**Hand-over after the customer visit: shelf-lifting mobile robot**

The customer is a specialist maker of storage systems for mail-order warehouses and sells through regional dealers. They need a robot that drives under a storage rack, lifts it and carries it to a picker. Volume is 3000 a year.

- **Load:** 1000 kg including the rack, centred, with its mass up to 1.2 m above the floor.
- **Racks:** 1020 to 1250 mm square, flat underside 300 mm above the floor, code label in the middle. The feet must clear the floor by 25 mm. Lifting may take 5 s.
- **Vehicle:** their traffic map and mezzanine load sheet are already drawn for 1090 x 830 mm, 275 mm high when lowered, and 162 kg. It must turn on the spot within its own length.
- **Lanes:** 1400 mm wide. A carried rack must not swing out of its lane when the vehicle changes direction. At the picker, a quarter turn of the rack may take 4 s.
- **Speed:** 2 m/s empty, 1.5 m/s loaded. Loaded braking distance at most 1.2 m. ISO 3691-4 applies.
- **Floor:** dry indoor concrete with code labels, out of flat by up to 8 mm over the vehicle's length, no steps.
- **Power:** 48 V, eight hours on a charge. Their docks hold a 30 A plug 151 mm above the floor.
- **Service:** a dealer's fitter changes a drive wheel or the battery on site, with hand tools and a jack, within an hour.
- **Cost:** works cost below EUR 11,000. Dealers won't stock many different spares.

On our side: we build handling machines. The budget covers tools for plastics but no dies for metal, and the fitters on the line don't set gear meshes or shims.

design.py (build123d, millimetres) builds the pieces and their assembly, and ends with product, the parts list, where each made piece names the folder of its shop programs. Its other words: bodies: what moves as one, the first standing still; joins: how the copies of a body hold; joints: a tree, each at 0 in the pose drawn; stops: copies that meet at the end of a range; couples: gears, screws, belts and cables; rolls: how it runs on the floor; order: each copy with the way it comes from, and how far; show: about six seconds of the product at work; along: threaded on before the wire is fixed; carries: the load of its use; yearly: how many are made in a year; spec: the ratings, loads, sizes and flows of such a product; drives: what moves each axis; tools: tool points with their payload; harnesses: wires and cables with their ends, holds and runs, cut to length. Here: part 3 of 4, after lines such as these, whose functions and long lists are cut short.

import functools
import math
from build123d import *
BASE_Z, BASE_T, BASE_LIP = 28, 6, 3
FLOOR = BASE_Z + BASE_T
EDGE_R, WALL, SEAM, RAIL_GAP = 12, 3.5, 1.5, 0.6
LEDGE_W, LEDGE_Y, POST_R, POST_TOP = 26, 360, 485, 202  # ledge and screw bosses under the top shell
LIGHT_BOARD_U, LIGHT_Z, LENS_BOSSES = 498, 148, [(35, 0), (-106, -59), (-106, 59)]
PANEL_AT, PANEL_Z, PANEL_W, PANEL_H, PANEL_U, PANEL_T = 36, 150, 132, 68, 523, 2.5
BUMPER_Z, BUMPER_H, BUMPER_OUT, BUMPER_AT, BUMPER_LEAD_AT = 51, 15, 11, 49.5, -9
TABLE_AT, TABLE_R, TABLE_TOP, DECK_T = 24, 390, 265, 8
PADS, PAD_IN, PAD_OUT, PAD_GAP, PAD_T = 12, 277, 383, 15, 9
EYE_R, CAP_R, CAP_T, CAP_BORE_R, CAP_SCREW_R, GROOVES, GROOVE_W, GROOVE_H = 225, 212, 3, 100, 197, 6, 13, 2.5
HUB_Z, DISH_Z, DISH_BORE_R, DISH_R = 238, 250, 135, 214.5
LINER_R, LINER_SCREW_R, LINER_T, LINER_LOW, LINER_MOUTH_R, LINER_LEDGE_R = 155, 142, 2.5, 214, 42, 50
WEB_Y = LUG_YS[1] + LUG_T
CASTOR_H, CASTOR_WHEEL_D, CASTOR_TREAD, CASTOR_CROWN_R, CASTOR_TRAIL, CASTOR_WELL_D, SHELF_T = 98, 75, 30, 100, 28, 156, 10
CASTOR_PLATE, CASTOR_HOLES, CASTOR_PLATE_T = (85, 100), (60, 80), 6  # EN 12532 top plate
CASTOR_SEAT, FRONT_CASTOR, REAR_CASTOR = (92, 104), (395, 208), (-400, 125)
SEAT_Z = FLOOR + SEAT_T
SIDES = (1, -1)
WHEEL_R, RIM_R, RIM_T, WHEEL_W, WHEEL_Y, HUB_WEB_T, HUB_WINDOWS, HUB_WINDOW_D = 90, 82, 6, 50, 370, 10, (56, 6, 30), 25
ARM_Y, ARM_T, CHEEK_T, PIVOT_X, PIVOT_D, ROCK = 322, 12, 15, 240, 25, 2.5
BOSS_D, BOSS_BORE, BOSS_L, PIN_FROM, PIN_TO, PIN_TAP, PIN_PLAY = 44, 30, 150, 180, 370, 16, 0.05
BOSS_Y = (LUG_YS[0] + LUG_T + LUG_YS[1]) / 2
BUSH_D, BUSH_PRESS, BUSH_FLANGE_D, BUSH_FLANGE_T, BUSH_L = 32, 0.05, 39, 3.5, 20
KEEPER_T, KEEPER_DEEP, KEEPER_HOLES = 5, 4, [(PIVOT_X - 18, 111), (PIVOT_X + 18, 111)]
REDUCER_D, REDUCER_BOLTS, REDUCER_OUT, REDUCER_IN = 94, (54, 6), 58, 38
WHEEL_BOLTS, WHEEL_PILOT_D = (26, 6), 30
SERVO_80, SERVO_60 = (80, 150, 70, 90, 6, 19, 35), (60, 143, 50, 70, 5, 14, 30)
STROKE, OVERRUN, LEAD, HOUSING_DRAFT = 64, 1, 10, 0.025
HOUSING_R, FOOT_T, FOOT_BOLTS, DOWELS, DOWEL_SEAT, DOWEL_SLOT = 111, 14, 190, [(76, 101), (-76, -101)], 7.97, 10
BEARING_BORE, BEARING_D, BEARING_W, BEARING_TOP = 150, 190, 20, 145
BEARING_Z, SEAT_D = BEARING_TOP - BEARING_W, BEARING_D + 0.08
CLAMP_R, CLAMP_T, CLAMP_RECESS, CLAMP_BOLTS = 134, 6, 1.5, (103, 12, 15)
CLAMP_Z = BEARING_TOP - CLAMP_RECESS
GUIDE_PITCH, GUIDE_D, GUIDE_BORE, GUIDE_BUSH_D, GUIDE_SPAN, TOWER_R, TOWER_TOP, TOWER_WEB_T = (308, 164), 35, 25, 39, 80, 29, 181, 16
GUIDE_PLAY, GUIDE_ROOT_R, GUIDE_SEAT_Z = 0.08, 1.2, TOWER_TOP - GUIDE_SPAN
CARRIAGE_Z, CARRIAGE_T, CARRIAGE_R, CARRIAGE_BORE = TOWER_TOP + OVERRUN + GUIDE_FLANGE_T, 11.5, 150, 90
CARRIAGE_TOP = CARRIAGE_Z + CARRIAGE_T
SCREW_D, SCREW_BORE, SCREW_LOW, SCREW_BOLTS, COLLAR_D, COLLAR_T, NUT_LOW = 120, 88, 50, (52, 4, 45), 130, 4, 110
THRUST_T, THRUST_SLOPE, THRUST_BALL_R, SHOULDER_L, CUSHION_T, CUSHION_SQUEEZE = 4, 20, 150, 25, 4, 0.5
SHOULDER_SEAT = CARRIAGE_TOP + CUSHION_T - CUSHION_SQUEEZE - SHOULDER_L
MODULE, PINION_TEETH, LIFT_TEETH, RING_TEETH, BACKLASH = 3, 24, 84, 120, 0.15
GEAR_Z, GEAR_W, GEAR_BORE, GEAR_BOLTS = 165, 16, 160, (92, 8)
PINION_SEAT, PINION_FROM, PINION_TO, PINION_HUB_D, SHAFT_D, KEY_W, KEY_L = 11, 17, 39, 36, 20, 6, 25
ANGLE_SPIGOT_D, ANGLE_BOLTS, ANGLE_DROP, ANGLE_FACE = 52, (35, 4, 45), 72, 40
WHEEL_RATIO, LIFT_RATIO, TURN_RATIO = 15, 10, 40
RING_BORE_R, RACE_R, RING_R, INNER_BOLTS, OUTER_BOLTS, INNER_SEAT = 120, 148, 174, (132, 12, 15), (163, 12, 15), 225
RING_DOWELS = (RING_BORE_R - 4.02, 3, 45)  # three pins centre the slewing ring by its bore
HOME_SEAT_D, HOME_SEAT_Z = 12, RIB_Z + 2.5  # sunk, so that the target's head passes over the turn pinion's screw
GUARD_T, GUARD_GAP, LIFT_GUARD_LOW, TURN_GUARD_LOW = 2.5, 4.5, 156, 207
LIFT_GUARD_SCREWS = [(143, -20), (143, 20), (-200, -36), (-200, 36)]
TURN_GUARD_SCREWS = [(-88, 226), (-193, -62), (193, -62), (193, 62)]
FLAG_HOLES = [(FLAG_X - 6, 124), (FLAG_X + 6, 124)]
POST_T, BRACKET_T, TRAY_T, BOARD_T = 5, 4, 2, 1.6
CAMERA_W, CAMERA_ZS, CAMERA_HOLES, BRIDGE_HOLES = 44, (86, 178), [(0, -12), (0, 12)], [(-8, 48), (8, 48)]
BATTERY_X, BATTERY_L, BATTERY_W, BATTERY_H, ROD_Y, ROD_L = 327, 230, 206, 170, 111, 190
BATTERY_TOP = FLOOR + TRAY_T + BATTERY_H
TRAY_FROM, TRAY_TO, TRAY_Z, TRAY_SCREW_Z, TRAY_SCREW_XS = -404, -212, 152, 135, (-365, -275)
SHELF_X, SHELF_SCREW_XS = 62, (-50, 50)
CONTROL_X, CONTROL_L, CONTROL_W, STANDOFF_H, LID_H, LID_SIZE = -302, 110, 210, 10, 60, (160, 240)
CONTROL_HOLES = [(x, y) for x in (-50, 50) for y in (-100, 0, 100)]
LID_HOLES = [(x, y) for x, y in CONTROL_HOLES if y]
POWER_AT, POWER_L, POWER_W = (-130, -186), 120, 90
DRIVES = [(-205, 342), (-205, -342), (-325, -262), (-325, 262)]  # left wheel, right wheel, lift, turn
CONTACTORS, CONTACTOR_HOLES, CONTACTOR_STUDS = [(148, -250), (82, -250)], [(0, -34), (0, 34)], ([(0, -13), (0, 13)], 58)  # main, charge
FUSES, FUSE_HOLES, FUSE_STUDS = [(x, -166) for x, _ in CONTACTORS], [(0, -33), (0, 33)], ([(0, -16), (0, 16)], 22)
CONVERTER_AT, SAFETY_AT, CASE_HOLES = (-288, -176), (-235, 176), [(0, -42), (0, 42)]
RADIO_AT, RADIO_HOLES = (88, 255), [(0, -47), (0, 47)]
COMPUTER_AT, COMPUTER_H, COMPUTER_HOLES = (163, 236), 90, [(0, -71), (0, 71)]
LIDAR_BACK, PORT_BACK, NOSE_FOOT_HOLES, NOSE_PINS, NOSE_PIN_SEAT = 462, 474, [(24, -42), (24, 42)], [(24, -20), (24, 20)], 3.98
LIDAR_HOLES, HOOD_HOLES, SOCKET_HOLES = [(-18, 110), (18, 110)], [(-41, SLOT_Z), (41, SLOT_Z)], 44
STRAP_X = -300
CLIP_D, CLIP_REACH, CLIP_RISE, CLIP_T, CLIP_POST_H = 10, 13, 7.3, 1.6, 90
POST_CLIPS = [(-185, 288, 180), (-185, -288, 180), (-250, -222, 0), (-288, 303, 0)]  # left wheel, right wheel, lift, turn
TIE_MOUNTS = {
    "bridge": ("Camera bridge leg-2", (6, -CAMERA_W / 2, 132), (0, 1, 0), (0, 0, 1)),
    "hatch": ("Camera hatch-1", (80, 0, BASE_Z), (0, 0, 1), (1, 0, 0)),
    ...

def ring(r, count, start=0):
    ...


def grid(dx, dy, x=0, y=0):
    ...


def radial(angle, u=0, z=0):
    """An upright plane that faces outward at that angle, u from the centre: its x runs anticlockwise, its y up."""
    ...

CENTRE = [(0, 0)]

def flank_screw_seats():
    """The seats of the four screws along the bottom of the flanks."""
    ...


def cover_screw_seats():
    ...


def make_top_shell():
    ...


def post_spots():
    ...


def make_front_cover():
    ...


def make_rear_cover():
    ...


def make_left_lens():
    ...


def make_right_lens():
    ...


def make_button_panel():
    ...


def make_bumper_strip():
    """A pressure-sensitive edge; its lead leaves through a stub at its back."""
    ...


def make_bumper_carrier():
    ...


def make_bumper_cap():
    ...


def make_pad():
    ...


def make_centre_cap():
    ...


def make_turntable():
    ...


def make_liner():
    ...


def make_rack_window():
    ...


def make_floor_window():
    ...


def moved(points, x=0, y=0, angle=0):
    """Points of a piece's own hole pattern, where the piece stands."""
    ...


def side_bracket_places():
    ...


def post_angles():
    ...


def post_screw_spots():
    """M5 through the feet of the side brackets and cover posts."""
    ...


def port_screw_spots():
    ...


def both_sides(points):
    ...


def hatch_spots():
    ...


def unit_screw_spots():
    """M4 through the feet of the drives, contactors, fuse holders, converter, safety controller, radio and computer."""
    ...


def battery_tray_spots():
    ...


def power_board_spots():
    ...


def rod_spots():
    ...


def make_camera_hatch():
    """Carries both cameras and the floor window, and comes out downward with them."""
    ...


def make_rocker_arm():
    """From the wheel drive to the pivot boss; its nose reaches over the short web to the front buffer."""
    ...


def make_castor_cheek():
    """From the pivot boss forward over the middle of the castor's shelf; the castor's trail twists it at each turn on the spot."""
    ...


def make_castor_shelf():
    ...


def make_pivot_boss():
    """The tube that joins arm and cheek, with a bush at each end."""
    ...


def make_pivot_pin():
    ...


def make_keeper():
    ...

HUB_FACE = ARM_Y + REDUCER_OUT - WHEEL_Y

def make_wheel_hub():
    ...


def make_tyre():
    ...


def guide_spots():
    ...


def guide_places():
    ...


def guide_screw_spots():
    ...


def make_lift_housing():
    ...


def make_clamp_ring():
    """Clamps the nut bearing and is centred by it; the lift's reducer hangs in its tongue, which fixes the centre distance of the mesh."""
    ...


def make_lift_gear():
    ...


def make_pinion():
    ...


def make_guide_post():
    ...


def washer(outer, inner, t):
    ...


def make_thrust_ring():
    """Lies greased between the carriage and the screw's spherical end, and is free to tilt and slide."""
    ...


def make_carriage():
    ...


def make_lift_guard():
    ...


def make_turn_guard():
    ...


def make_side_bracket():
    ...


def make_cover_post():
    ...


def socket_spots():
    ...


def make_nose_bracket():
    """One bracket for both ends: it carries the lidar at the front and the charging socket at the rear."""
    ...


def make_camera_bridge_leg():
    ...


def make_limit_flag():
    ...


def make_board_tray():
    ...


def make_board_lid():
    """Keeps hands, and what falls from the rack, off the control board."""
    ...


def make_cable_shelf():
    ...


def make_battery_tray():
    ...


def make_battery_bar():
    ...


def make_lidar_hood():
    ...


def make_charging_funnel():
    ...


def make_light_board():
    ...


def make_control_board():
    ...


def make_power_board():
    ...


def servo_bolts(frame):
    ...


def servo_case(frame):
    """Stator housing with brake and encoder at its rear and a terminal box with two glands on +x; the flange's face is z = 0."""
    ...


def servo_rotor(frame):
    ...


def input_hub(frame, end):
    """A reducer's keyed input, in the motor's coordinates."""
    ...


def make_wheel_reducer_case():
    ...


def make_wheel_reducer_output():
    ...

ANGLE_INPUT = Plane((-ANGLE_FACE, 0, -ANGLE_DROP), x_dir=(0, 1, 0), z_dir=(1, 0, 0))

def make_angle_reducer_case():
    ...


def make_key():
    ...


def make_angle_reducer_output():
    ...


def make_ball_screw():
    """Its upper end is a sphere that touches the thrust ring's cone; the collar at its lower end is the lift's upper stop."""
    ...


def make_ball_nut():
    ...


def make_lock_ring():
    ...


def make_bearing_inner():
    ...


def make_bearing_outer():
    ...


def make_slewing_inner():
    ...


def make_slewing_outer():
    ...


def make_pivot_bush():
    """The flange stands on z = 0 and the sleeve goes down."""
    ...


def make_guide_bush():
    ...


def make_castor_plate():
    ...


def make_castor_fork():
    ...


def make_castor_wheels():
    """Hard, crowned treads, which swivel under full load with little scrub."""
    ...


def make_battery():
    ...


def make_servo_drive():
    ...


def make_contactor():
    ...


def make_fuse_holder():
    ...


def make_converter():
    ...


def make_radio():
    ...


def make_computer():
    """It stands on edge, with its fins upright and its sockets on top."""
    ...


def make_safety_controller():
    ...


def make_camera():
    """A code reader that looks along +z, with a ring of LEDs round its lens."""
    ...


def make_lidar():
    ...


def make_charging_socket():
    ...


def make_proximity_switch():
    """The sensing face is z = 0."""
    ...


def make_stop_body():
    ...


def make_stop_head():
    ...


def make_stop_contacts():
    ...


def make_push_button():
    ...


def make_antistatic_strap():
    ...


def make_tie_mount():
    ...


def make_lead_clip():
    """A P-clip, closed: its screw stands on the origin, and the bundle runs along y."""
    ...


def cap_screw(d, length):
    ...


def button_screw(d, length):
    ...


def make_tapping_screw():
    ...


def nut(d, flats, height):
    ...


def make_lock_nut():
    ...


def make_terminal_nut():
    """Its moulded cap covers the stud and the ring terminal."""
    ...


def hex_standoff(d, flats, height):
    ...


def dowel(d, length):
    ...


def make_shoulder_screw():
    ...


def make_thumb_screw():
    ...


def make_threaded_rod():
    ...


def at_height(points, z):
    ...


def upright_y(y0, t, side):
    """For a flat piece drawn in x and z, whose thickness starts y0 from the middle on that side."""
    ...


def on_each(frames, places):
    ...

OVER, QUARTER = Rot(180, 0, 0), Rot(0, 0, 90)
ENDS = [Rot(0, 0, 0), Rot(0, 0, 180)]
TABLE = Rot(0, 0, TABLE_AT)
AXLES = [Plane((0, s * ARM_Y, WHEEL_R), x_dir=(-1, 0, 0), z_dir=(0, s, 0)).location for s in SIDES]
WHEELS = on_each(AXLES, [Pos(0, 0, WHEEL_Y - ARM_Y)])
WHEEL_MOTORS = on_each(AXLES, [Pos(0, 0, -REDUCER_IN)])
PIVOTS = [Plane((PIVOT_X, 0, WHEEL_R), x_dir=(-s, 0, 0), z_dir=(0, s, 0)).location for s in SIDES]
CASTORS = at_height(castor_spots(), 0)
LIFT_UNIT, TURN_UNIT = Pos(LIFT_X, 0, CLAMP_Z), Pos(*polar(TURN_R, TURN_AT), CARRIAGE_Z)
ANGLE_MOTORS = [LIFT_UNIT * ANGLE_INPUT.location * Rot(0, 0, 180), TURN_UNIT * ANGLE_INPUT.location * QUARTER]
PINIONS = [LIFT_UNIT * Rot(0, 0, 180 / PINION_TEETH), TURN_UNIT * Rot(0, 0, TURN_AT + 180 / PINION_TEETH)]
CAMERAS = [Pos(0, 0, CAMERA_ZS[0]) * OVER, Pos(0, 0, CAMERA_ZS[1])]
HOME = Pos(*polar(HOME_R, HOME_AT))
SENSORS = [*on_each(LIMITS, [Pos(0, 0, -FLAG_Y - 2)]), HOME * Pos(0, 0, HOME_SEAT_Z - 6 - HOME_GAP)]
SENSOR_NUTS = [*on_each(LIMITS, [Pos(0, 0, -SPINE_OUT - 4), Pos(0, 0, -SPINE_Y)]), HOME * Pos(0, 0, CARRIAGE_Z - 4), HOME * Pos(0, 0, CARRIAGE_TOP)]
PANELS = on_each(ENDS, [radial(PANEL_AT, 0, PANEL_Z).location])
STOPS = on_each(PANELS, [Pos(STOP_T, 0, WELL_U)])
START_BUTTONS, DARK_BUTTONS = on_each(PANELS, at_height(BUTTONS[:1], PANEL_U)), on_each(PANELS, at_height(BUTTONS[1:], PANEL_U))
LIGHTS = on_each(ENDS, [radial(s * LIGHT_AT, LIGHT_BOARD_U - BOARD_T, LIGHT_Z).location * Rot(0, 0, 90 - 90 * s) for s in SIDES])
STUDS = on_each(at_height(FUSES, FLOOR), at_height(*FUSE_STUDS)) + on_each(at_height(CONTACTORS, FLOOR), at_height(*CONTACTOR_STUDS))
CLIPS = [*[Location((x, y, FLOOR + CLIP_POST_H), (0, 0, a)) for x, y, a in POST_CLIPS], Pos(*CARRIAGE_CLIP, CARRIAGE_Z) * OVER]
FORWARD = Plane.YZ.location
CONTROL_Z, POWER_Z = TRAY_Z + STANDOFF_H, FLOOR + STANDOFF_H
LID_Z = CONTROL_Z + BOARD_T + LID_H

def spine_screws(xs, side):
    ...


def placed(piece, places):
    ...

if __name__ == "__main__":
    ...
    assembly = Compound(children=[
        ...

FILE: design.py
        Pos(STRAP_X, 0) * make_antistatic_strap(),  # Antistatic strap-1
        Pos(STRAP_X, 0, BASE_Z - 3) * OVER * button_screw(5, 8),  # Strap screw-1
        *placed(make_castor_plate(), CASTORS),  # Castor plate
        *placed(make_castor_fork(), CASTORS),  # Castor fork
        *placed(make_castor_wheels(), on_each(CASTORS, [Location((-CASTOR_TRAIL, 0, CASTOR_WHEEL_D / 2), (90, 0, 0))])),  # Castor wheels
        *placed(cap_screw(8, 16), on_each(CASTORS, [p * OVER for p in at_height(grid(*CASTOR_HOLES), CASTOR_H - CASTOR_PLATE_T)])),  # Castor screw

        *placed(make_rocker_arm(), [upright_y(ARM_Y, ARM_T, s) for s in SIDES]),  # Rocker arm
        *placed(make_castor_cheek(), [upright_y(FRONT_CASTOR[1] - CHEEK_T / 2, CHEEK_T, s) for s in SIDES]),  # Castor cheek
        *placed(make_castor_shelf(), on_each(CASTORS[:2], [Pos(0, 0, CASTOR_H)])),  # Castor shelf
        *placed(make_pivot_boss(), on_each(PIVOTS, [Pos(0, 0, BOSS_Y)])),  # Pivot boss
        *placed(make_pivot_bush(), on_each(PIVOTS, [Pos(0, 0, BOSS_Y - BOSS_L / 2) * OVER, Pos(0, 0, BOSS_Y + BOSS_L / 2)])),  # Pivot bush
        *placed(make_pivot_pin(), PIVOTS),  # Pivot pin
        *placed(make_keeper(), [upright_y(WEB_Y, KEEPER_T, s) for s in SIDES]),  # Keeper
        *placed(cap_screw(6, 12), [Plane((x, s * (WEB_Y + KEEPER_T), z), z_dir=(0, s, 0)).location for s in SIDES for x, z in KEEPER_HOLES]),  # Keeper screw
        *placed(make_wheel_reducer_case(), AXLES),  # Wheel reducer case
        *placed(make_wheel_reducer_output(), AXLES),  # Wheel reducer output
        *placed(input_hub(SERVO_80, REDUCER_IN + 42), WHEEL_MOTORS),  # Wheel reducer input
        *placed(cap_screw(6, 20), on_each(AXLES, at_height(ring(*REDUCER_BOLTS), ARM_T))),  # Wheel reducer screw
        *placed(servo_case(SERVO_80), WHEEL_MOTORS),  # Wheel motor
        *placed(servo_rotor(SERVO_80), WHEEL_MOTORS),  # Wheel motor rotor
        *placed(cap_screw(6, 20), on_each(WHEEL_MOTORS, [p * OVER for p in at_height(servo_bolts(SERVO_80), -8)])),  # Wheel motor screw
        *placed(make_wheel_hub(), WHEELS),  # Wheel hub
        *placed(make_tyre(), WHEELS),  # Tyre
        *placed(cap_screw(8, 20), on_each(WHEELS, at_height(ring(*WHEEL_BOLTS), HUB_FACE + HUB_WEB_T))),  # Wheel screw

        Location() * make_lift_housing(),  # Lift housing-1
        *placed(dowel(8, 16), at_height(DOWELS, SEAT_Z - 9) + at_height(ring(*RING_DOWELS), CARRIAGE_Z)),  # Dowel
        *placed(cap_screw(8, 25), at_height(grid(FOOT_BOLTS, FOOT_BOLTS), SEAT_Z + FOOT_T)),  # Housing screw
        *placed(make_guide_bush(), at_height(guide_spots(), TOWER_TOP - BUSH_L) + at_height(guide_spots(), GUIDE_SEAT_Z)),  # Guide bush
        Pos(0, 0, BEARING_Z) * make_bearing_outer(),  # Nut bearing outer ring-1
        Pos(0, 0, BEARING_Z) * make_bearing_inner(),  # Nut bearing inner ring-1
        Pos(0, 0, CLAMP_Z) * make_clamp_ring(),  # Clamp ring-1
        *placed(button_screw(5, 16), at_height(ring(*CLAMP_BOLTS), CLAMP_Z + CLAMP_T)),  # Clamp ring screw
        Location() * make_ball_nut(),  # Ball nut-1
        Location() * make_ball_screw(),  # Ball screw-1
        Pos(0, 0, BEARING_Z - 12) * make_lock_ring(),  # Lock ring-1
        Pos(0, 0, GEAR_Z) * make_lift_gear(),  # Lift gear-1
        *placed(cap_screw(6, 25), at_height(ring(*GEAR_BOLTS), GEAR_Z + GEAR_W)),  # Gear screw
        *placed(make_guide_post(), [Location((x, y, 0), (0, 0, a)) for x, y, a in guide_places()]),  # Guide post
        LIFT_UNIT * make_angle_reducer_case(),  # Lift reducer case-1
        PINIONS[0] * make_angle_reducer_output(),  # Lift reducer output-1
        ANGLE_MOTORS[0] * input_hub(SERVO_60, 32.5),  # Lift reducer input-1
        *placed(cap_screw(6, 16), on_each([LIFT_UNIT], at_height(ring(*ANGLE_BOLTS), CLAMP_T))),  # Lift reducer screw
        TURN_UNIT * make_angle_reducer_case(),  # Turn reducer case-1
        PINIONS[1] * make_angle_reducer_output(),  # Turn reducer output-1
        ANGLE_MOTORS[1] * input_hub(SERVO_60, 32.5),  # Turn reducer input-1
        *placed(button_screw(6, 20), on_each([TURN_UNIT], at_height(ring(*ANGLE_BOLTS), CARRIAGE_T))),  # Turn reducer screw
        *placed(servo_case(SERVO_60), ANGLE_MOTORS),  # Table motor
        *placed(servo_rotor(SERVO_60), ANGLE_MOTORS),  # Table motor rotor
        *placed(cap_screw(5, 16), on_each(ANGLE_MOTORS, [p * OVER for p in at_height(servo_bolts(SERVO_60), -8)])),  # Table motor screw
        *placed(make_key(), PINIONS),  # Key
        *placed(make_pinion(), PINIONS),  # Pinion
        *placed(washer(24, 6.6, 2), on_each(PINIONS, [Pos(0, 0, PINION_TO)])),  # Pinion washer
        *placed(button_screw(6, 16), on_each(PINIONS, [Pos(0, 0, PINION_TO + 2)])),  # Pinion screw
        Location() * make_lift_guard(),  # Lift guard-1
        *placed(button_screw(4, 16), at_height(LIFT_GUARD_SCREWS, LIFT_GUARD_LOW + GUARD_T)),  # Lift guard screw
        Location() * make_turn_guard(),  # Turn guard-1
        *placed(button_screw(4, 16), at_height(TURN_GUARD_SCREWS, TURN_GUARD_LOW + GUARD_T)),  # Turn guard screw
        Pos(0, 0, CARRIAGE_Z) * make_carriage(),  # Carriage-1
        Location() * make_thrust_ring(),  # Thrust ring-1
        *placed(washer(16, 8.4, CUSHION_T), at_height(ring(*SCREW_BOLTS), CARRIAGE_TOP)),  # Screw cushion
        *placed(make_shoulder_screw(), at_height(ring(*SCREW_BOLTS), SHOULDER_SEAT)),  # Carriage screw
        *placed(button_screw(8, 20), at_height(guide_screw_spots(), CARRIAGE_TOP)),  # Guide post screw
        QUARTER * make_limit_flag(),  # Limit flag-1
        *placed(button_screw(4, 10), [p * OVER for p in at_height(FLAG_HOLES, CARRIAGE_Z - BRACKET_T)]),  # Flag screw
        *placed(make_proximity_switch(), SENSORS),  # Proximity switch
        *placed(nut(12, 17, 4), SENSOR_NUTS),  # Sensor nut
        Location() * make_slewing_inner(),  # Slewing inner ring-1
        TABLE * make_slewing_outer(),  # Slewing gear ring-1
        *placed(cap_screw(8, 35), at_height(ring(*INNER_BOLTS), INNER_SEAT)),  # Slewing ring screw

        TABLE * make_turntable(),  # Turntable-1
        *placed(cap_screw(8, 25), on_each([TABLE], at_height(ring(*OUTER_BOLTS), DISH_Z))),  # Turntable screw
        TABLE * HOME * Pos(0, 0, HOME_SEAT_Z) * OVER * cap_screw(6, 10),  # Home target screw-1
        *placed(make_pad(), [TABLE * Location((0, 0, TABLE_TOP), (0, 0, 360 * (k + 0.5) / PADS)) for k in range(PADS)]),  # Pad
        TABLE * make_liner(),  # Liner-1
        *placed(button_screw(4, 10), on_each([TABLE], at_height(ring(LINER_SCREW_R, 4), DISH_Z + LINER_T))),  # Liner screw
        Pos(0, 0, LINER_LOW + LINER_T) * make_rack_window(),  # Rack window-1
        TABLE * make_centre_cap(),  # Centre cap-1
        *placed(cap_screw(4, 12), on_each([TABLE], at_height(ring(CAP_SCREW_R, GROOVES), DISH_Z + CAP_T))),  # Centre cap screw

        Location() * make_camera_hatch(),  # Camera hatch-1
        *placed(button_screw(5, 10), [p * OVER for p in at_height(hatch_spots(), BASE_Z - BRACKET_T)]),  # Hatch screw
        *placed(button_screw(5, 8), at_height(both_sides(BRIDGE_HOLES), BASE_Z + BRACKET_T)),  # Bridge screw
        Pos(0, 0, BASE_Z) * make_floor_window(),  # Floor window-1
        *placed(make_camera_bridge_leg(), on_each(ENDS, [QUARTER])),  # Camera bridge leg
        *placed(make_camera(), CAMERAS),  # Camera
        *placed(button_screw(4, 10), [radial(a, CAMERA_W / 2 + BRACKET_T, z).location * Pos(*p) for a in (90, -90) for z in CAMERA_ZS for p in CAMERA_HOLES]),  # Camera screw
        Location() * make_battery_tray(),  # Battery tray-1
        *placed(button_screw(5, 8), at_height(battery_tray_spots(), FLOOR + TRAY_T)),  # Battery tray screw
        Location() * make_battery(),  # Battery-1
        *placed(make_threaded_rod(), at_height(rod_spots(), BASE_Z + ROD_L)),  # Battery rod
        Location() * make_battery_bar(),  # Battery bar-1
        *placed(make_lock_nut(), at_height(rod_spots(), BATTERY_TOP + TRAY_T)),  # Battery nut
        QUARTER * make_board_tray(),  # Board tray-1
        QUARTER * make_cable_shelf(),  # Cable shelf-1
        *placed(button_screw(5, 8), spine_screws(TRAY_SCREW_XS, 1) + spine_screws(TRAY_SCREW_XS + SHELF_SCREW_XS, -1)),  # Tray screw
        *placed(washer(4.2, 3, STANDOFF_H), at_height(moved(CONTROL_HOLES, CONTROL_X), TRAY_Z)),  # Clinch standoff
        *placed(hex_standoff(3, 5.5, STANDOFF_H), at_height(power_board_spots(), FLOOR)),  # Hex standoff

        Pos(CONTROL_X, 0, CONTROL_Z) * make_control_board(),  # Control board-1
        Pos(*POWER_AT, POWER_Z) * make_power_board(),  # Power board-1
        *placed(hex_standoff(3, 5.5, LID_H), at_height(moved(LID_HOLES, CONTROL_X), CONTROL_Z + BOARD_T)),  # Lid standoff
        Pos(CONTROL_X, 0, LID_Z) * make_board_lid(),  # Board lid-1
        *placed(button_screw(3, 6), at_height(moved(CONTROL_HOLES[1::3], CONTROL_X), CONTROL_Z + BOARD_T) + at_height(power_board_spots(), POWER_Z + BOARD_T)),  # Board screw
        *placed(button_screw(3, 6), at_height(moved(LID_HOLES, CONTROL_X), LID_Z + TRAY_T)),  # Lid screw
        *placed(make_servo_drive(), at_height(DRIVES, FLOOR)),  # Servo drive
        *placed(make_contactor(), at_height(CONTACTORS, FLOOR)),  # Contactor
        Pos(*FUSES[0], FLOOR) * make_fuse_holder(),  # Main fuse-1
        Pos(*FUSES[1], FLOOR) * make_fuse_holder(),  # Charge fuse-1
        *placed(make_terminal_nut(), on_each(STUDS, [Pos(0, 0, 1.2)])),  # Terminal nut
        Pos(*CONVERTER_AT, FLOOR) * make_converter(),  # Converter-1
        Pos(*RADIO_AT, FLOOR) * make_radio(),  # Radio-1
        Pos(*COMPUTER_AT, FLOOR) * make_computer(),  # Computer-1
        Pos(*SAFETY_AT, FLOOR) * make_safety_controller(),  # Safety controller-1
        *placed(hex_standoff(5, 10, CLIP_POST_H), at_height([clip[:2] for clip in POST_CLIPS], FLOOR)),  # Clip post
        *placed(make_lead_clip(), CLIPS),  # Lead clip
        *placed(button_screw(5, 10), on_each(CLIPS, [Pos(0, 0, CLIP_T)])),  # Clip screw
        *placed(cap_screw(4, 8), at_height(unit_screw_spots(), FLOOR + 3)),  # Unit screw
        *placed(make_tie_mount(), [Plane(at, x_dir=along, z_dir=out).location for _, at, out, along in TIE_MOUNTS.values()]),  # Tie mount
        *placed(make_nose_bracket(), [Pos(LIDAR_BACK, 0), ENDS[1] * Pos(PORT_BACK, 0)]),  # Nose bracket
        *placed(dowel(4, 10), at_height(moved(NOSE_PINS, LIDAR_BACK), BASE_Z)),  # Nose pin
        *placed(make_thumb_screw(), at_height(moved(NOSE_FOOT_HOLES, LIDAR_BACK), FLOOR + BRACKET_T)),  # Thumb screw
        Pos(LIDAR_BACK, 0) * make_lidar(),  # Lidar-1
        *placed(button_screw(4, 10), [FORWARD * p * OVER for p in at_height(LIDAR_HOLES, LIDAR_BACK - BRACKET_T)]),  # Lidar screw
        Location() * make_lidar_hood(),  # Lidar hood-1
        *placed(button_screw(4, 8), on_each([FORWARD], at_height(HOOD_HOLES, LIDAR_BACK + PANEL_T))),  # Hood screw
        ENDS[1] * make_charging_funnel(),  # Charging funnel-1
        ENDS[1] * make_charging_socket(),  # Charging socket-1
        *placed(button_screw(4, 10), on_each([ENDS[1] * FORWARD], at_height(socket_spots(), PORT_BACK + PANEL_T + 3))),  # Socket screw

        *placed(make_side_bracket(), [Location((x, y, 0), (0, 0, a)) for x, y, a in side_bracket_places()]),  # Side bracket
        *placed(make_cover_post(), [Rot(0, 0, a) for a in post_angles()]),  # Cover post
        *placed(button_screw(5, 10), at_height(post_screw_spots(), FLOOR + POST_T) + at_height(port_screw_spots(), FLOOR + BRACKET_T)),  # Bracket screw
        *placed(make_bumper_strip(), ENDS),  # Bumper strip
        *placed(make_bumper_carrier(), ENDS),  # Bumper carrier
        *placed(make_bumper_cap(), on_each(ENDS, [Location(), Pos(0, 0, 2 * BUMPER_Z) * OVER])),  # Bumper cap
        Location() * make_front_cover(),  # Front cover-1
        ENDS[1] * make_rear_cover(),  # Rear cover-1
        *placed(button_screw(5, 8), on_each(ENDS, cover_screw_seats())),  # Cover screw
        *placed(button_screw(5, 8), on_each(ENDS, at_height(post_spots(), POST_TOP + WALL))),  # Ledge screw
        *placed(make_left_lens(), ENDS),  # Left lens
        *placed(make_right_lens(), ENDS),  # Right lens
        *placed(make_light_board(), LIGHTS),  # Light board
        *placed(make_tapping_screw(), on_each(LIGHTS, [p * OVER for p in at_height(LENS_BOSSES, 0)])),  # Light screw
        *placed(make_button_panel(), on_each(ENDS, [Rot(0, 0, PANEL_AT)])),  # Button panel
        *placed(make_stop_body(), STOPS),  # Stop button body
        *placed(make_stop_head(), STOPS),  # Stop button head
        *placed(washer(29, 22, 6), on_each(STOPS, [Pos(0, 0, -PANEL_T - 6)])),  # Stop button ring
        *placed(make_stop_contacts(), STOPS),  # Stop button contacts
        *placed(make_push_button(), START_BUTTONS),  # Power button
        *placed(make_push_button(), DARK_BUTTONS),  # Service button
        *placed(nut(19, 22, 3), on_each(START_BUTTONS + DARK_BUTTONS, [Pos(0, 0, -PANEL_T - 3)])),  # Button nut
        Location() * make_top_shell(),  # Top shell-1
        *placed(button_screw(5, 8), flank_screw_seats()),  # Shell screw
    ])


# ---------------------------------------------------------------- the product

UP, DOWN = [0, 0, 1], [0, 0, -1]
STEEL, STRONG_STEEL, SHEET_ALU, CAST_ALU = "mild steel S235", "structural steel S355", "aluminium 5052-H32", "aluminium A356"
SILVER, BLACK, ZINC = "#c4c5c7 paint", "#18181a plastic", "zinc steel"
SIDE_NAMES = ("left", "right")
CASTOR_NAMES = ("front left", "front right", "rear left", "rear right")


def names(piece, first, last=None):
    """Copies 1 to first, or first to last."""
    return [f"{piece}-{k}" for k in (range(first, last + 1) if last else range(1, first + 1))]


def share(piece, each, k):
    """The copies of a piece that belong to sub-assembly k, counted from 1."""
    return names(piece, each * (k - 1) + 1, each * k)


def spot(place, x=0, y=0, z=0):
    return [round(v, 3) for v in (place * Pos(x, y, z)).position]


def way(place, x=0, y=0, z=0):
    return [round(v, 5) for v in (place * Pos(x, y, z)).position - place.position]


def threads(d, points, z0, z1, plane=Plane.XY, male=False, pitch=None):
    pitch = pitch or {3: 0.5, 4: 0.7, 5: 0.8, 6: 1, 8: 1.25}[d]
    return [{"male": male, "d": d, "pitch": pitch, "from": spot(plane.location, x, y, z0), "to": spot(plane.location, x, y, z1)} for x, y in points]


def bought(name, material, finish, grams, tapped=None):
    return {"bought": name, "material": material, "finish": finish, "grams": grams, **({"threads": tapped} if tapped else {})}


MADE = {
    (STRONG_STEEL, SILVER): ["Base plate", "Spine", "Cross web", "Short web", "Deck web", "Pivot lug", "Castor deck", "Lift seat", "Sill", "Sill lip"],
    (STEEL, SILVER): ["End rail", "Side rail"],
    (STRONG_STEEL, "dark grey paint"): ["Rocker arm", "Castor cheek", "Castor shelf", "Pivot boss"],
    (STRONG_STEEL, ZINC): ["Carriage", "Clamp ring"],
    (STEEL, ZINC): ["Keeper", "Camera hatch", "Limit flag", "Battery tray", "Battery bar", "Side bracket", "Cover post"],
    (STEEL, "black paint"): ["Nose bracket", "Camera bridge leg"],
    (SHEET_ALU, "aluminium"): ["Board tray", "Board lid", "Cable shelf"],
    ("alloy steel 42CrMo4", "steel"): ["Pivot pin", "Guide post", "Pinion", "Lift gear"],
    ("cast iron", "cast iron"): ["Wheel hub"],
    ("phosphor bronze", "bronze"): ["Thrust ring"],
    ("TPU", "#c9a23a rubber"): ["Tyre"],  # polyurethane, 95 Shore A
    (CAST_ALU, "aluminium"): ["Lift housing"],
    (CAST_ALU, "#737783 paint"): ["Turntable"],
    ("rubber NBR", "#48474a rubber"): ["Pad"],
    ("ABS", BLACK): ["Front cover", "Rear cover", "Button panel", "Liner", "Lidar hood", "Charging funnel", "Lift guard", "Turn guard", "Wheel arch"],
    ("ABS", "#555a66 plastic"): ["Centre cap"],
    ("ABS", SILVER): ["Top shell"],
    ("PC", "#a9baf5 plastic"): ["Left lens", "Right lens"],
    ("acrylic", "clear"): ["Floor window", "Rack window"],
    ("FR4", "green plastic"): ["Control board", "Power board", "Light board"],
}
# Machine screws and the battery rods go in with medium-strength threadlocker.
STANDARD = {
    "ISO4762 M4x8": ["Unit screw"], "ISO4762 M4x12": ["Centre cap screw"], "ISO4762 M5x16": ["Table motor screw"], "ISO4762 M6x10": ["Home target screw"],
    "ISO4762 M6x12": ["Keeper screw", "Sill screw"], "ISO4762 M6x16": ["Lift reducer screw"], "ISO4762 M6x20": ["Wheel reducer screw", "Wheel motor screw"], "ISO4762 M6x25": ["Gear screw"],
    "ISO4762 M8x16": ["Castor screw"], "ISO4762 M8x20": ["Wheel screw"], "ISO4762 M8x25": ["Turntable screw", "Housing screw"], "ISO4762 M8x35": ["Slewing ring screw"],
    "ISO7380 M3x6": ["Board screw", "Lid screw"], "ISO7380 M4x8": ["Hood screw"], "ISO7380 M4x16": ["Lift guard screw", "Turn guard screw"],
    "ISO7380 M4x10": ["Liner screw", "Socket screw", "Camera screw", "Lidar screw", "Flag screw"],
    "ISO7380 M5x8": ["Battery tray screw", "Tray screw", "Ledge screw", "Strap screw", "Bridge screw"], "ISO7380 M5x10": ["Bracket screw", "Hatch screw", "Arch screw", "Clip screw"],
    "ISO7380 M5x16": ["Clamp ring screw"], "ISO7380 M6x16": ["Pinion screw"], "ISO7380 M6x20": ["Turn reducer screw"], "ISO7380 M8x20": ["Guide post screw"],
    "TAPPING 2.9x9.5": ["Light screw"], "ISO2338 8x16": ["Dowel"], "ISO2338 4x10": ["Nose pin"], f"ROD M6x{ROD_L}": ["Battery rod"], "ISO7040 M6": ["Battery nut"], "STANDOFF M3x10": ["Clinch standoff"],
}
CASTOR = "heavy twin wheel swivel castor 75 x 2 x 30, crowned polyurethane 70 Shore D, trail 28, plate 100 x 85, 700 kg at 4 km/h, 500 kg at 8 km/h"
SAFETY_EDGE = "pressure-sensitive safety edge 14 x 11, EPDM, in self-adhesive aluminium carrier with end caps, 8k2 end resistor, M8 plug"
WHEEL_REDUCER = "planetary reducer 15:1 with sealed flange output, 100 N m, 7 kN radial"
LIFT_REDUCER, TURN_REDUCER = (f"right-angle planetary reducer 80, {ratio}:1, 110 N m" for ratio in (LIFT_RATIO, TURN_RATIO))
WHEEL_MOTOR = "servo motor 80 flange, 48 V 750 W, 2.39 N m at 3000 rpm, 3500 rpm at most, with 24 V spring brake and encoder"
TABLE_MOTOR = "servo motor 60 flange, 48 V 600 W, 1.91 N m, 3000 rpm, with 24 V spring brake and multi-turn encoder"
BALL_SCREW = "hollow ball screw 120 x 10 with spherical end, stop collar, driven nut and wipers, 90 kN"
NUT_BEARING = "thin section bearing 150 x 190 x 20, four-point, sealed, 61 kN"
SLEWING_RING = "slewing ring bearing 240 x 366 x 36, sealed, external gear module 3, 120 teeth"
STOP_BUTTON = "emergency stop button 22 mm, 42 mm flat head, twist release, 2 NC"
BUTTON_THREAD = threads(19, CENTRE, 0, -16, male=True, pitch=1)
ANGLE_THREADS = threads(6, ring(*ANGLE_BOLTS), 0, -14) + threads(5, servo_bolts(SERVO_60), 0, 12, ANGLE_INPUT)
UNITS = {
    **{name: {"bought": "ISO7380 M5x8", "finish": "stainless steel"} for name in ("Cover screw", "Shell screw")},
    "Buffer": bought("rubber stop buffer 25 x 25, stud M6 x 6", "rubber", "black rubber", 22, threads(6, CENTRE, 0, -BASE_T, male=True)),
    "Antistatic strap": bought("conductive rubber earthing strap 24 x 3", "rubber", "black rubber", 8),
    "Castor plate": bought(CASTOR, "steel", ZINC, 520),
    "Castor fork": bought(CASTOR, "steel", ZINC, 520),
    "Castor wheels": bought(CASTOR, "polyurethane on steel", "#9c2430 plastic", 1000),
    "Pivot bush": bought("oil-filled bronze collar bush ISO 2795, 25/32, 20 under the collar", "sintered bronze", "bronze", 58),
    "Guide bush": bought("wrapped bush 35 x 39 x 20, steel-backed PTFE, ISO 3547", "PTFE on steel", "bronze", 35),
    "Carriage screw": bought("shoulder screw 8 x 25, M6, ISO 7379, 12.9", "alloy steel 12.9", "blackened steel", 17, threads(6, CENTRE, 0, -11, male=True)),
    "Screw cushion": bought("rubber washer 8.4 x 16 x 4, 70 Shore A", "rubber NBR", "black rubber", 1),
    "Thumb screw": bought("knurled thumb screw M5 x 10, with collar and locking patch, head 20 x 11.5", "stainless steel 303", "stainless steel", 15, threads(5, CENTRE, 0, -10, male=True)),
    "Wheel reducer case": bought(WHEEL_REDUCER, "steel", "blackened steel", 2500, threads(6, ring(*REDUCER_BOLTS), 0, -10) + threads(6, servo_bolts(SERVO_80), -REDUCER_IN, 15 - REDUCER_IN)),
    "Wheel reducer output": bought(WHEEL_REDUCER, "steel", "steel", 820, threads(8, ring(*WHEEL_BOLTS), REDUCER_OUT, REDUCER_OUT - 14)),
    "Wheel reducer input": bought(WHEEL_REDUCER, "steel", "steel", 140),
    "Wheel motor": bought(WHEEL_MOTOR, "aluminium", "black paint", 2700),
    "Wheel motor rotor": bought(WHEEL_MOTOR, "steel", "steel", 600),
    "Table motor": bought(TABLE_MOTOR, "aluminium", "black paint", 1750),
    "Table motor rotor": bought(TABLE_MOTOR, "steel", "steel", 350),
    **{f"{axis} reducer {part}": bought(unit, "steel", finish, grams, tapped) for axis, unit in (("Lift", LIFT_REDUCER), ("Turn", TURN_REDUCER))
       for part, finish, grams, tapped in (("case", "aluminium", 2500, ANGLE_THREADS), ("output", "steel", 280, threads(6, CENTRE, PINION_TO - 0.5, PINION_TO - 17)), ("input", "steel", 70, None))},
    "Ball screw": bought(BALL_SCREW, "bearing steel", "ground steel", 5600, threads(6, ring(*SCREW_BOLTS), SHOULDER_SEAT, SHOULDER_SEAT - 14)),
    "Ball nut": bought(BALL_SCREW, "bearing steel", "steel", 4530, threads(6, ring(*GEAR_BOLTS), GEAR_Z, GEAR_Z - 10) + threads(150, CENTRE, NUT_LOW, BEARING_Z + 2, male=True, pitch=2)),
    "Nut bearing outer ring": bought(NUT_BEARING, "bearing steel", "ground steel", 620),
    "Nut bearing inner ring": bought(NUT_BEARING, "bearing steel", "ground steel", 530),
    "Lock ring": bought("slim bearing lock nut M150 x 2, 165 x 12, with locking screws", "steel", "blackened steel", 340, threads(150, CENTRE, 0, 12, pitch=2)),
    "Key": bought("parallel key DIN 6885 A 6 x 6 x 25", "steel", "steel", 7),
    "Pinion washer": bought("shaft end washer 6.6 x 24 x 2", "steel", ZINC, 7),
    "Slewing inner ring": bought(SLEWING_RING, "alloy steel", "steel", 5400),
    "Slewing gear ring": bought(SLEWING_RING, "alloy steel", "steel", 7200, threads(8, ring(*OUTER_BOLTS), HUB_Z, HUB_Z - 17)),
    "Proximity switch": bought("inductive proximity switch M12 x 1, NPN, 24 V, 4 mm, M8 plug", "nickel brass", "nickel", 30, threads(12, CENTRE, 0, -48, male=True, pitch=1)),
    "Sensor nut": bought("sensor lock nut M12 x 1, 17 across flats", "nickel brass", "nickel", 4, threads(12, CENTRE, 0, 4, pitch=1)),
    "Camera": bought("code reading camera with LED ring, USB, 5 V 2.5 W", "aluminium", "black paint", 110,
                     [t for s in SIDES for t in threads(4, CAMERA_HOLES, s * CAMERA_W / 2, s * (CAMERA_W / 2 - 8), Plane.XZ)]),
    "Battery": bought("lithium-ion battery pack 48 V 38.5 Ah, steel case, with BMS protection, thermistor, shunt, precharge, isolator, a 30 A charge inlet and a 5 A auxiliary outlet", "steel", "#27508f paint", 14000),
    **{name: bought(f"hexagon standoff M{d} x {high}, male-female, {flats} across flats, {metal}", metal, finish, grams, threads(d, CENTRE, 0, -6, male=True) + threads(d, CENTRE, high, high - 2 * d - 1))
       for name, d, flats, high, metal, finish, grams in (("Hex standoff", 3, 5.5, STANDOFF_H, "brass", "brass", 2), ("Lid standoff", 3, 5.5, LID_H, "brass", "brass", 13),
                                                          ("Clip post", 5, 10, CLIP_POST_H, "steel", ZINC, 60))},
    "Lead clip": bought("rubber-lined steel loom clamp for a 10 mm bundle, band 12 wide, one M5 eye", "zinc steel", ZINC, 7),
    "Servo drive": bought("servo drive 48 V, 20 A, 60 A peak, CANopen with switched terminator, safe torque off, quick-stop and home inputs, separately fed brake output", "aluminium", "#33373d paint", 380),
    "Safety controller": bought("safety controller PL e, 24 V 3 W, with test pulses, OSSD and 8k2 edge inputs, monitored reset, and five safe outputs of 2 A with off-delay", "PC", "yellow plastic", 260),
    "Computer": bought("fanless embedded computer, 24 V 15 W, with two Ethernet ports, two USB ports and RS-485", "aluminium", "dark grey paint", 550),
    "Contactor": bought("sealed DC contactor 100 A, coil 24 V, with mirror contact", "PA6-GF30", "grey plastic", 220, threads(6, *CONTACTOR_STUDS, CONTACTOR_STUDS[1] + 10, male=True)),
    **{name: bought(f"bolt-down fuse 58 V {amps} A in holder, M6 studs", "PA6-GF30", "#b3261e plastic", 60, threads(6, *FUSE_STUDS, FUSE_STUDS[1] + 10, male=True))
       for name, amps in (("Main fuse", 50), ("Charge fuse", 40))},
    "Terminal nut": bought("terminal nut M6 with moulded insulating cap, 13 across flats", "brass", "#b3261e plastic", 6, threads(6, CENTRE, 0, 11)),
    "Converter": bought("DC-DC converter 48 V to 24 V, 120 W, potted, with leads", "aluminium", "aluminium", 240),
    "Radio": bought("Wi-Fi client 802.11 b/g/n with two aerials, 24 V 3 W, Ethernet", "aluminium", "dark grey paint", 180),
    "Grommet": bought("rubber edge grommet for 5 mm plate, cut to length", "rubber EPDM", "black rubber", 6),
    "Tie mount": bought("self-adhesive cable tie mount 19 x 19", "PA6", "white plastic", 1),
    "Lidar": bought("2D safety lidar PL d, 24 V 4 W, two OSSD outputs, Ethernet, M8 plugs", "PC", "#2b2d33 plastic", 250, threads(4, LIDAR_HOLES, 0, 8, Plane.YZ)),
    "Charging socket": bought("docking charge socket 60 V 40 A, with three pilot contacts that make last, with leads", "PA6-GF30", "black plastic", 90),
    "Bumper strip": bought(SAFETY_EDGE, "rubber EPDM", "black rubber", 110),
    "Bumper carrier": bought(SAFETY_EDGE, "aluminium", "aluminium", 60),
    "Bumper cap": bought(SAFETY_EDGE, "rubber EPDM", "black rubber", 4),
    "Stop button body": bought(STOP_BUTTON, "PA6", "black plastic", 14, threads(22, CENTRE, -13, -0.5, male=True, pitch=1.5)),
    "Stop button head": bought(STOP_BUTTON, "PA6", "#f0301e plastic", 14),
    "Stop button ring": bought(STOP_BUTTON, "PA6", "grey plastic", 4, threads(22, CENTRE, 0, 6, pitch=1.5)),
    "Stop button contacts": bought(STOP_BUTTON, "PA6", "grey plastic", 28),
    "Power button": bought("push button 19 mm, momentary, 5 A, stainless", "stainless steel 304", "stainless steel", 25, BUTTON_THREAD),
    "Service button": bought("push button 19 mm, momentary, 5 A, black", "aluminium", "#3a3a3d paint", 16, BUTTON_THREAD),
    "Button nut": bought("panel nut M19 x 1, 22 across flats", "nickel brass", "nickel", 4, threads(19, CENTRE, 0, 3, pitch=1)),
}


def hinge(name, on, at, axis, **more):
    return {"name": name, "type": "hinge", "on": on, "moves": name, "at": at, "axis": axis, **more}


def put(copies, come=UP, travel=260):
    return {"put": [copies] if isinstance(copies, str) else copies, "from": list(come), "travel": travel}


def screw_in(copies, come=UP, travel=40):
    return put(copies, come, travel)


def group(name, steps, come=UP, travel=260):
    return [{"group": name, "steps": steps}, put("@" + name, come, travel)]


def castor_screws(k):
    """The castor is swivelled half a turn for the two screws over its wheels."""
    screws = share("Castor screw", 4, k)
    return [screw_in(screws[2:], DOWN, 90), {**screw_in(screws[:2], DOWN, 90), "aside": {f"Castor wheels-{k}": [2 * CASTOR_TRAIL, 0, 0]}}]


def stick(*mounts):
    return [put(MOUNTS[name], TIE_MOUNTS[name][2], 10) for name in mounts]


MOUNTS = dict(zip(TIE_MOUNTS, names("Tie mount", len(TIE_MOUNTS))))
bodies = {
    "frame": ["Base plate-1"],
    "carriage": ["Carriage-1", "Ball screw-1", "Thrust ring-1", *names("Carriage screw", 4), *names("Screw cushion", 4), *names("Guide post", 4), *names("Guide post screw", 16), *names("Dowel", 3, 5),
                 "Limit flag-1", *names("Flag screw", 2), "Proximity switch-3", *names("Sensor nut", 5, 6), "Slewing inner ring-1", *names("Slewing ring screw", 12), "Lead clip-5", "Clip screw-5",
                 "Turn reducer case-1", *names("Turn reducer screw", 4), "Table motor-2", *share("Table motor screw", 4, 2), "Turn guard-1", *names("Turn guard screw", 4)],
    "turntable": ["Turntable-1", "Slewing gear ring-1", *names("Turntable screw", 12), "Home target screw-1", *names("Pad", PADS), "Liner-1", *names("Liner screw", 4),
                  "Rack window-1", "Centre cap-1", *names("Centre cap screw", GROOVES)],
    "lift nut": ["Ball nut-1", "Nut bearing inner ring-1", "Lock ring-1", "Lift gear-1", *names("Gear screw", 8)],
}
joints = [
    {"name": "lift", "type": "slide", "on": "frame", "moves": "carriage", "at": [0, 0, BEARING_TOP], "axis": UP, "range": [0, STROKE]},
    hinge("turntable", "carriage", [0, 0, 218], UP),
    hinge("lift nut", "frame", [0, 0, BEARING_Z + BEARING_W / 2], UP),
]
couples = [
    {"follows": "lift nut", "drive": "lift", "ratio": -360 / LEAD, "between": ["Ball nut-1", "Ball screw-1"], "unit": True},
    {"follows": "lift pinion", "drive": "lift nut", "ratio": -LIFT_TEETH / PINION_TEETH, "between": ["Pinion-1", "Lift gear-1"]},
    {"follows": "turn pinion", "drive": "turntable", "ratio": -RING_TEETH / PINION_TEETH, "between": ["Pinion-2", "Slewing gear ring-1"]},
]
# Lift: 1.91 N m through 35:1 and a lead of 10 gives over 30 kN; the drive limits it to what the end stops bear. Rack and table weigh 10.3 kN.
# Turntable: 1.91 N m through 200:1; its peak is limited to the reducer's 110 N m.
# Wheels: the motors could give 90 N m at peak; the drives limit them to 64, which the lift's guides bear.
drives = [
    {"joint": "lift", "by": ["Table motor-1", "Table motor rotor-1"], "rated": 20000, "peak": 32000, "speed": 14.3, "brake": True},
    {"joint": "turntable", "by": ["Table motor-2", "Table motor rotor-2"], "rated": 330, "peak": 520, "speed": 90, "brake": True},
]
# MAG fillet welds on chassis and rockers; solvent cement on the panels; structural adhesive on lenses, windows and pads.
# Bumper strips and tie mounts stick by their own tape.
CHASSIS = [*names("Spine", 2), "Cross web-1", "Deck web-1", *names("Short web", 2), *names("Pivot lug", 4), *names("End rail", 2), *names("Side rail", 4), *names("Lift seat", 2)]
joins = [
    *[[piece, "Base plate-1", "weld"] for piece in CHASSIS], ["Deck web-1", "Castor deck-1", "weld"],
    *[[pin, "Base plate-1", "press"] for pin in names("Nose pin", 2)], *[[pin, "Carriage-1", "press"] for pin in names("Dowel", 3, 5)],
    *[[bush, "Lift housing-1", "press"] for bush in names("Guide bush", 8)],
    *[[standoff, "Board tray-1", "press"] for standoff in names("Clinch standoff", 6)],
    *[[pad, "Turntable-1", "glue"] for pad in names("Pad", PADS)],
    ["Floor window-1", "Camera hatch-1", "glue"], ["Rack window-1", "Liner-1", "glue"],
    *[[MOUNTS[name], on, "glue"] for name, (on, *_) in TIE_MOUNTS.items()],
]
# One millimetre past either end of the stroke, the screw's collar meets the nut or the posts' flanges meet the towers.
stops = [{"joint": "lift", "at": STROKE, "between": ["Ball screw-1", "Ball nut-1"]}]
rocker_steps, cover_steps, gearmotor_steps = [], [], {}

for k, (s, side) in enumerate(zip(SIDES, SIDE_NAMES), 1):
    rocker, wheel, rotor, out, inward = f"{side} rocker", f"{side} wheel", f"{side} wheel rotor", [0, s, 0], [0, -s, 0]
    bodies[rocker] = [f"Rocker arm-{k}", f"Castor cheek-{k}", f"Castor shelf-{k}", f"Pivot boss-{k}", *share("Pivot bush", 2, k), f"Wheel reducer case-{k}", *share("Wheel reducer screw", 6, k),
                      f"Wheel motor-{k}", *share("Wheel motor screw", 4, k), f"Castor plate-{k}", *share("Castor screw", 4, k)]
    bodies[wheel] = [f"Wheel hub-{k}", f"Tyre-{k}", f"Wheel reducer output-{k}", *share("Wheel screw", 6, k)]
    bodies[rotor] = [f"Wheel motor rotor-{k}", f"Wheel reducer input-{k}"]
    joints += [hinge(rocker, "frame", [PIVOT_X, s * BOSS_Y, WHEEL_R], [0, 1, 0], range=[-ROCK, ROCK], holds_by="load"),
               hinge(wheel, rocker, [0, s * WHEEL_Y, WHEEL_R], [0, 1, 0]), hinge(rotor, rocker, spot(WHEEL_MOTORS[k - 1]), [0, 1, 0])]
    stops += [{"joint": rocker, "at": at, "between": [f"Rocker arm-{k}", buffer]} for at, buffer in zip((ROCK, -ROCK), share("Buffer", 2, k))]
    couples.append({"follows": rotor, "drive": wheel, "ratio": WHEEL_RATIO, "between": [f"Wheel reducer input-{k}", f"Wheel reducer output-{k}"], "unit": True})
    drives.append({"joint": wheel, "by": [f"Wheel motor-{k}", f"Wheel motor rotor-{k}"], "rated": 33, "peak": 64, "speed": 1275, "brake": True})
    joins += [*[[f"Spine-{k}", piece, "weld"] for piece in ("Cross web-1", "Castor deck-1", f"Short web-{k}", f"Lift seat-{k}")],
              [f"Dowel-{k}", f"Lift seat-{k}", "press"], [f"Dowel-{k}", "Base plate-1", "press"], [f"Sill lip-{k}", f"Sill-{k}", "weld"],
              *[[lug, web, "weld"] for lug in share("Pivot lug", 2, k) for web in ("Cross web-1", f"Short web-{k}")],
              [f"Castor shelf-{k}", f"Castor cheek-{k}", "weld"], [f"Pivot boss-{k}", f"Castor cheek-{k}", "weld"], [f"Pivot boss-{k}", f"Rocker arm-{k}", "weld"],
              *[[bush, f"Pivot boss-{k}", "press"] for bush in share("Pivot bush", 2, k)], [f"Tyre-{k}", f"Wheel hub-{k}", "overmould"]]
    rocker_steps += [
        *group(rocker, [
            {"put": [f"Rocker arm-{k}"]}, put(f"Pivot boss-{k}", inward, 40), put(f"Castor cheek-{k}", inward, 40), put(f"Castor shelf-{k}", DOWN, 30),
            put(f"Pivot bush-{2 * k - 1}", inward, 30), put(f"Pivot bush-{2 * k}", out, 30),
            put([f"Wheel reducer {part}-{k}" for part in ("case", "output", "input")], inward, 80), screw_in(share("Wheel reducer screw", 6, k), out, 80),
            put([f"Wheel motor-{k}", f"Wheel motor rotor-{k}"], inward, 50), screw_in(share("Wheel motor screw", 4, k), inward, 170),
            put([f"Castor {part}-{k}" for part in ("plate", "fork", "wheels")], DOWN, 60), *castor_screws(k)]),
        put(f"Pivot pin-{k}", out, 240), put(f"Keeper-{k}", UP, 60), screw_in(share("Keeper screw", 2, k), out),
        put(f"Wheel arch-{k}"), screw_in(share("Arch screw", 2, k)),
        *group(wheel, [{"put": [f"Wheel hub-{k}"]}, {"put": [f"Tyre-{k}"], "in_place": "poured"}], out, 80), screw_in(share("Wheel screw", 6, k), out),
        *group(f"{side} sill", [{"put": [f"Sill-{k}"]}, put(f"Sill lip-{k}", DOWN, 20)], out, 40), screw_in(share("Sill screw", 2, k))]

for k, (axis, carrier) in enumerate((("Lift", "frame"), ("Turn", "carriage")), 1):
    pinion, rotor = f"{axis.lower()} pinion", f"{axis.lower()} rotor"
    bodies[pinion] = [f"Pinion-{k}", f"{axis} reducer output-1", f"Key-{k}", f"Pinion washer-{k}", f"Pinion screw-{k}"]
    bodies[rotor] = [f"Table motor rotor-{k}", f"{axis} reducer input-1"]
    joints += [hinge(pinion, carrier, spot(PINIONS[k - 1]), UP), hinge(rotor, carrier, spot(ANGLE_MOTORS[k - 1]), [1, 0, 0])]
    couples.append({"follows": rotor, "drive": pinion, "ratio": (LIFT_RATIO, TURN_RATIO)[k - 1], "between": [f"{axis} reducer input-1", f"{axis} reducer output-1"], "unit": True})
    gearmotor_steps[axis] = [
        *group(f"{axis.lower()} gearmotor", [
            {"put": [f"{axis} reducer {part}-1" for part in ("case", "output", "input")]}, put([f"Table motor-{k}", f"Table motor rotor-{k}"], [-1, 0, 0], 40),
            screw_in(share("Table motor screw", 4, k), [-1, 0, 0], 160), put(f"Key-{k}", way(PINIONS[k - 1], x=1), 40)], DOWN, 130),
        screw_in(names(f"{axis} reducer screw", 4)), put(f"Pinion-{k}", UP, 40), put(f"Pinion washer-{k}", UP, 10), screw_in(f"Pinion screw-{k}")]

for k, (castor, carrier) in enumerate(zip(CASTOR_NAMES, ("left rocker", "right rocker", "frame", "frame")), 1):
    bodies[f"{castor} swivel"], bodies[f"{castor} castor"] = [f"Castor fork-{k}"], [f"Castor wheels-{k}"]
    joints += [hinge(f"{castor} swivel", carrier, spot(CASTORS[k - 1], z=CASTOR_H - 13), UP),
               hinge(f"{castor} castor", f"{castor} swivel", spot(CASTORS[k - 1], -CASTOR_TRAIL, 0, CASTOR_WHEEL_D / 2), [0, 1, 0])]

for k, cover in enumerate(("Front cover-1", "Rear cover-1"), 1):
    out, inward, steps = way(PANELS[k - 1], z=1), way(PANELS[k - 1], z=-1), [{"put": [cover]}]
    joins += [*[[f"{piece}-{k}", cover, "glue"] for piece in ("Left lens", "Right lens", "Button panel")], [f"Bumper carrier-{k}", f"End rail-{k}", "glue"]]
    steps += group(f"button panel {k}", [
        {"put": [f"Button panel-{k}"]}, put([f"Power button-{k}", *share("Service button", 2, k)], out, 50), put([f"Button nut-{k}", *share("Button nut", 2, k + 1)], inward, 50),
        put([f"Stop button body-{k}", f"Stop button head-{k}"], out, 60), put(f"Stop button ring-{k}", inward, 30), put(f"Stop button contacts-{k}", inward, 30)], inward, 80)
    for n, lens in enumerate(("Left lens", "Right lens"), 2 * k - 1):
        steps += [put(f"{lens}-{k}", way(LIGHTS[n - 1], z=1), 60), put(f"Light board-{n}", way(LIGHTS[n - 1], z=-1), 80), screw_in(share("Light screw", 3, n), way(LIGHTS[n - 1], z=-1))]
    cover_steps += [*group(cover[:-2].lower(), steps, way(ENDS[k - 1], x=1), 330), screw_in(share("Ledge screw", 2, k)),
                    *[screw_in(screw, way(ENDS[k - 1] * seat, z=1)) for screw, seat in zip(share("Cover screw", 2, k), cover_screw_seats())]]

# Service, with the table raised: the top shell lifts off over it and bares boards, drives and fuses. With the front cover off, the lidar's bracket lifts off its pins
# after two thumb screws, and the battery is drawn forward by its handle. A wheel leaves sideways once its sill is off; castors and the camera hatch leave downward.
order = [
    {"put": ["Base plate-1"]}, put(names("Spine", 2)), put("Cross web-1"), put(names("Short web", 2)), put(names("Pivot lug", 4)), put("Deck web-1"), put("Castor deck-1", [-1, 0, 0], 200),
    put(names("Lift seat", 2)), put(names("End rail", 2)), put(names("Side rail", 4)),
    put("Grommet-1", [0, -1, 0], 15), put(names("Dowel", 2) + names("Nose pin", 2)), put(names("Buffer", 4)), put("Antistatic strap-1", DOWN, 30), screw_in("Strap screw-1", DOWN),
    *[put([f"Castor {part}-{k}" for part in ("plate", "fork", "wheels")], DOWN, 100) for k in (3, 4)], *castor_screws(3), *castor_screws(4),
    *rocker_steps,
    put([*names("Servo drive", 4), *names("Contactor", 2), "Main fuse-1", "Charge fuse-1", "Converter-1", "Safety controller-1", "Radio-1", "Computer-1"]), screw_in(names("Unit screw", 24)),
    put("Cable shelf-1"), screw_in(names("Tray screw", 5, 6), [0, -1, 0], 15),
    *stick("web", "arch", "tower", "pack", "nose", "cheek", "scanner", "deck"),
    *group("cameras", [
        {"put": ["Camera hatch-1"]}, put("Floor window-1", UP, 20), *stick("hatch"),
        *group("camera bridge", [{"put": ["Camera bridge leg-1"]}, put(names("Camera", 2), [0, -1, 0], 30), screw_in(names("Camera screw", 4), [0, 1, 0]),
                                 put("Camera bridge leg-2", [0, -1, 0], 30), screw_in(names("Camera screw", 5, 8), [0, -1, 0])], UP, 40),
        screw_in(names("Bridge screw", 4)), *stick("bridge")], DOWN, 200),
    screw_in(names("Hatch screw", 4), DOWN),
    *[step for k in (1, 2) for step in group(f"limit switch {k}", [{"put": [f"Proximity switch-{k}"]}, put(f"Sensor nut-{2 * k - 1}", [0, -1, 0], 30)], [0, 1, 0], 20)],
    put(["Sensor nut-2", "Sensor nut-4"], [0, -1, 0], 20),
    *group("lift", [
        {"put": ["Lift housing-1"]}, put(names("Guide bush", 4), UP, 40), put(names("Guide bush", 5, 8), DOWN, 100), put(["Nut bearing outer ring-1", "Nut bearing inner ring-1"], UP, 80),
        put("Clamp ring-1", UP, 60), screw_in(names("Clamp ring screw", 12)), put(["Ball nut-1", "Ball screw-1"], UP, 150), put("Lock ring-1", DOWN, 110), *gearmotor_steps["Lift"]]),
    screw_in(names("Housing screw", 4)),
    put("Lift gear-1", UP, 40), screw_in(names("Gear screw", 8)), put("Lift guard-1", UP, 60), screw_in(names("Lift guard screw", 4)),
    put(names("Guide post", 4), UP, 160), put("Thrust ring-1", UP, 40),
    *[put([f"Bumper carrier-{k}", f"Bumper strip-{k}", *share("Bumper cap", 2, k)], way(ENDS[k - 1], x=1), 40) for k in (1, 2)],
    put("Battery tray-1"), screw_in(names("Battery tray screw", 4)), put(names("Battery rod", 2)),
    put(["Nose bracket-2", *names("Side bracket", 4), *names("Cover post", 4)]), screw_in(names("Bracket screw", 18), UP, 200),
    put("Charging funnel-1", [-1, 0, 0], 60), put("Charging socket-1", [-1, 0, 0], 90), screw_in(names("Socket screw", 4), [-1, 0, 0], 70),
    put(names("Hex standoff", 4) + names("Clip post", 4), UP, 40), put("Power board-1", UP, 60), screw_in(names("Board screw", 3, 6)),
    *group("controller", [{"put": ["Board tray-1"]}, put(names("Clinch standoff", 6), DOWN, 40), put("Control board-1", UP, 30), screw_in(names("Board screw", 2) + names("Lid standoff", 4))]),
    screw_in(names("Tray screw", 2), [0, 1, 0], 15), screw_in(names("Tray screw", 3, 4), [0, -1, 0], 15), *stick("flange", "link", "left", "right"),
    *group("carriage", [{"put": ["Carriage-1"]}, put(names("Dowel", 3, 5), UP, 20), *gearmotor_steps["Turn"], put("Limit flag-1", DOWN, 30), screw_in(names("Flag screw", 2), DOWN),
                        put("Proximity switch-3", UP, 60), put("Sensor nut-5", DOWN, 20), put("Sensor nut-6", UP, 50), put("Lead clip-5", DOWN, 20), screw_in("Clip screw-5", DOWN)]),
    screw_in(names("Guide post screw", 16)), put(names("Screw cushion", 4), UP, 20), screw_in(names("Carriage screw", 4)),
    put(["Slewing inner ring-1", "Slewing gear ring-1"]), screw_in(names("Slewing ring screw", 12), UP, 60), put("Turn guard-1", UP, 50), screw_in(names("Turn guard screw", 4)),
    {"put": ["Battery-1"], "path": [[0, 0, 40], [340, 0, 0]]}, put("Battery bar-1"), put(names("Battery nut", 2)),
    *group("lidar", [{"put": ["Nose bracket-1"]}, put("Lidar-1", [1, 0, 0], 60), screw_in(names("Lidar screw", 2), [-1, 0, 0])]), screw_in(names("Thumb screw", 2)),
    put("Lidar hood-1", [1, 0, 0], 80), screw_in(names("Hood screw", 2), [1, 0, 0], 80),
    put(names("Lead clip", 4), UP, 20), screw_in(names("Clip screw", 4)),
    {"put": names("Terminal nut", 4), "path": [[0, 0, 80], [0, -45, 0], [0, 0, 160]]}, put(names("Terminal nut", 5, 8)), put("Board lid-1", UP, 40), screw_in(names("Lid screw", 4)),
    *cover_steps,
    put("Top shell-1"), *[screw_in(screw, way(seat, z=1)) for screw, seat in zip(names("Shell screw", 4), flank_screw_seats())],
    *group("turntable", [{"put": ["Turntable-1"]}, screw_in("Home target screw-1", DOWN), put(names("Pad", PADS), UP, 20)]), screw_in(names("Turntable screw", 12)),
    put("Liner-1"), put("Rack window-1"), screw_in(names("Liner screw", 4)), put("Centre cap-1"), screw_in(names("Centre cap screw", GROOVES)),
]
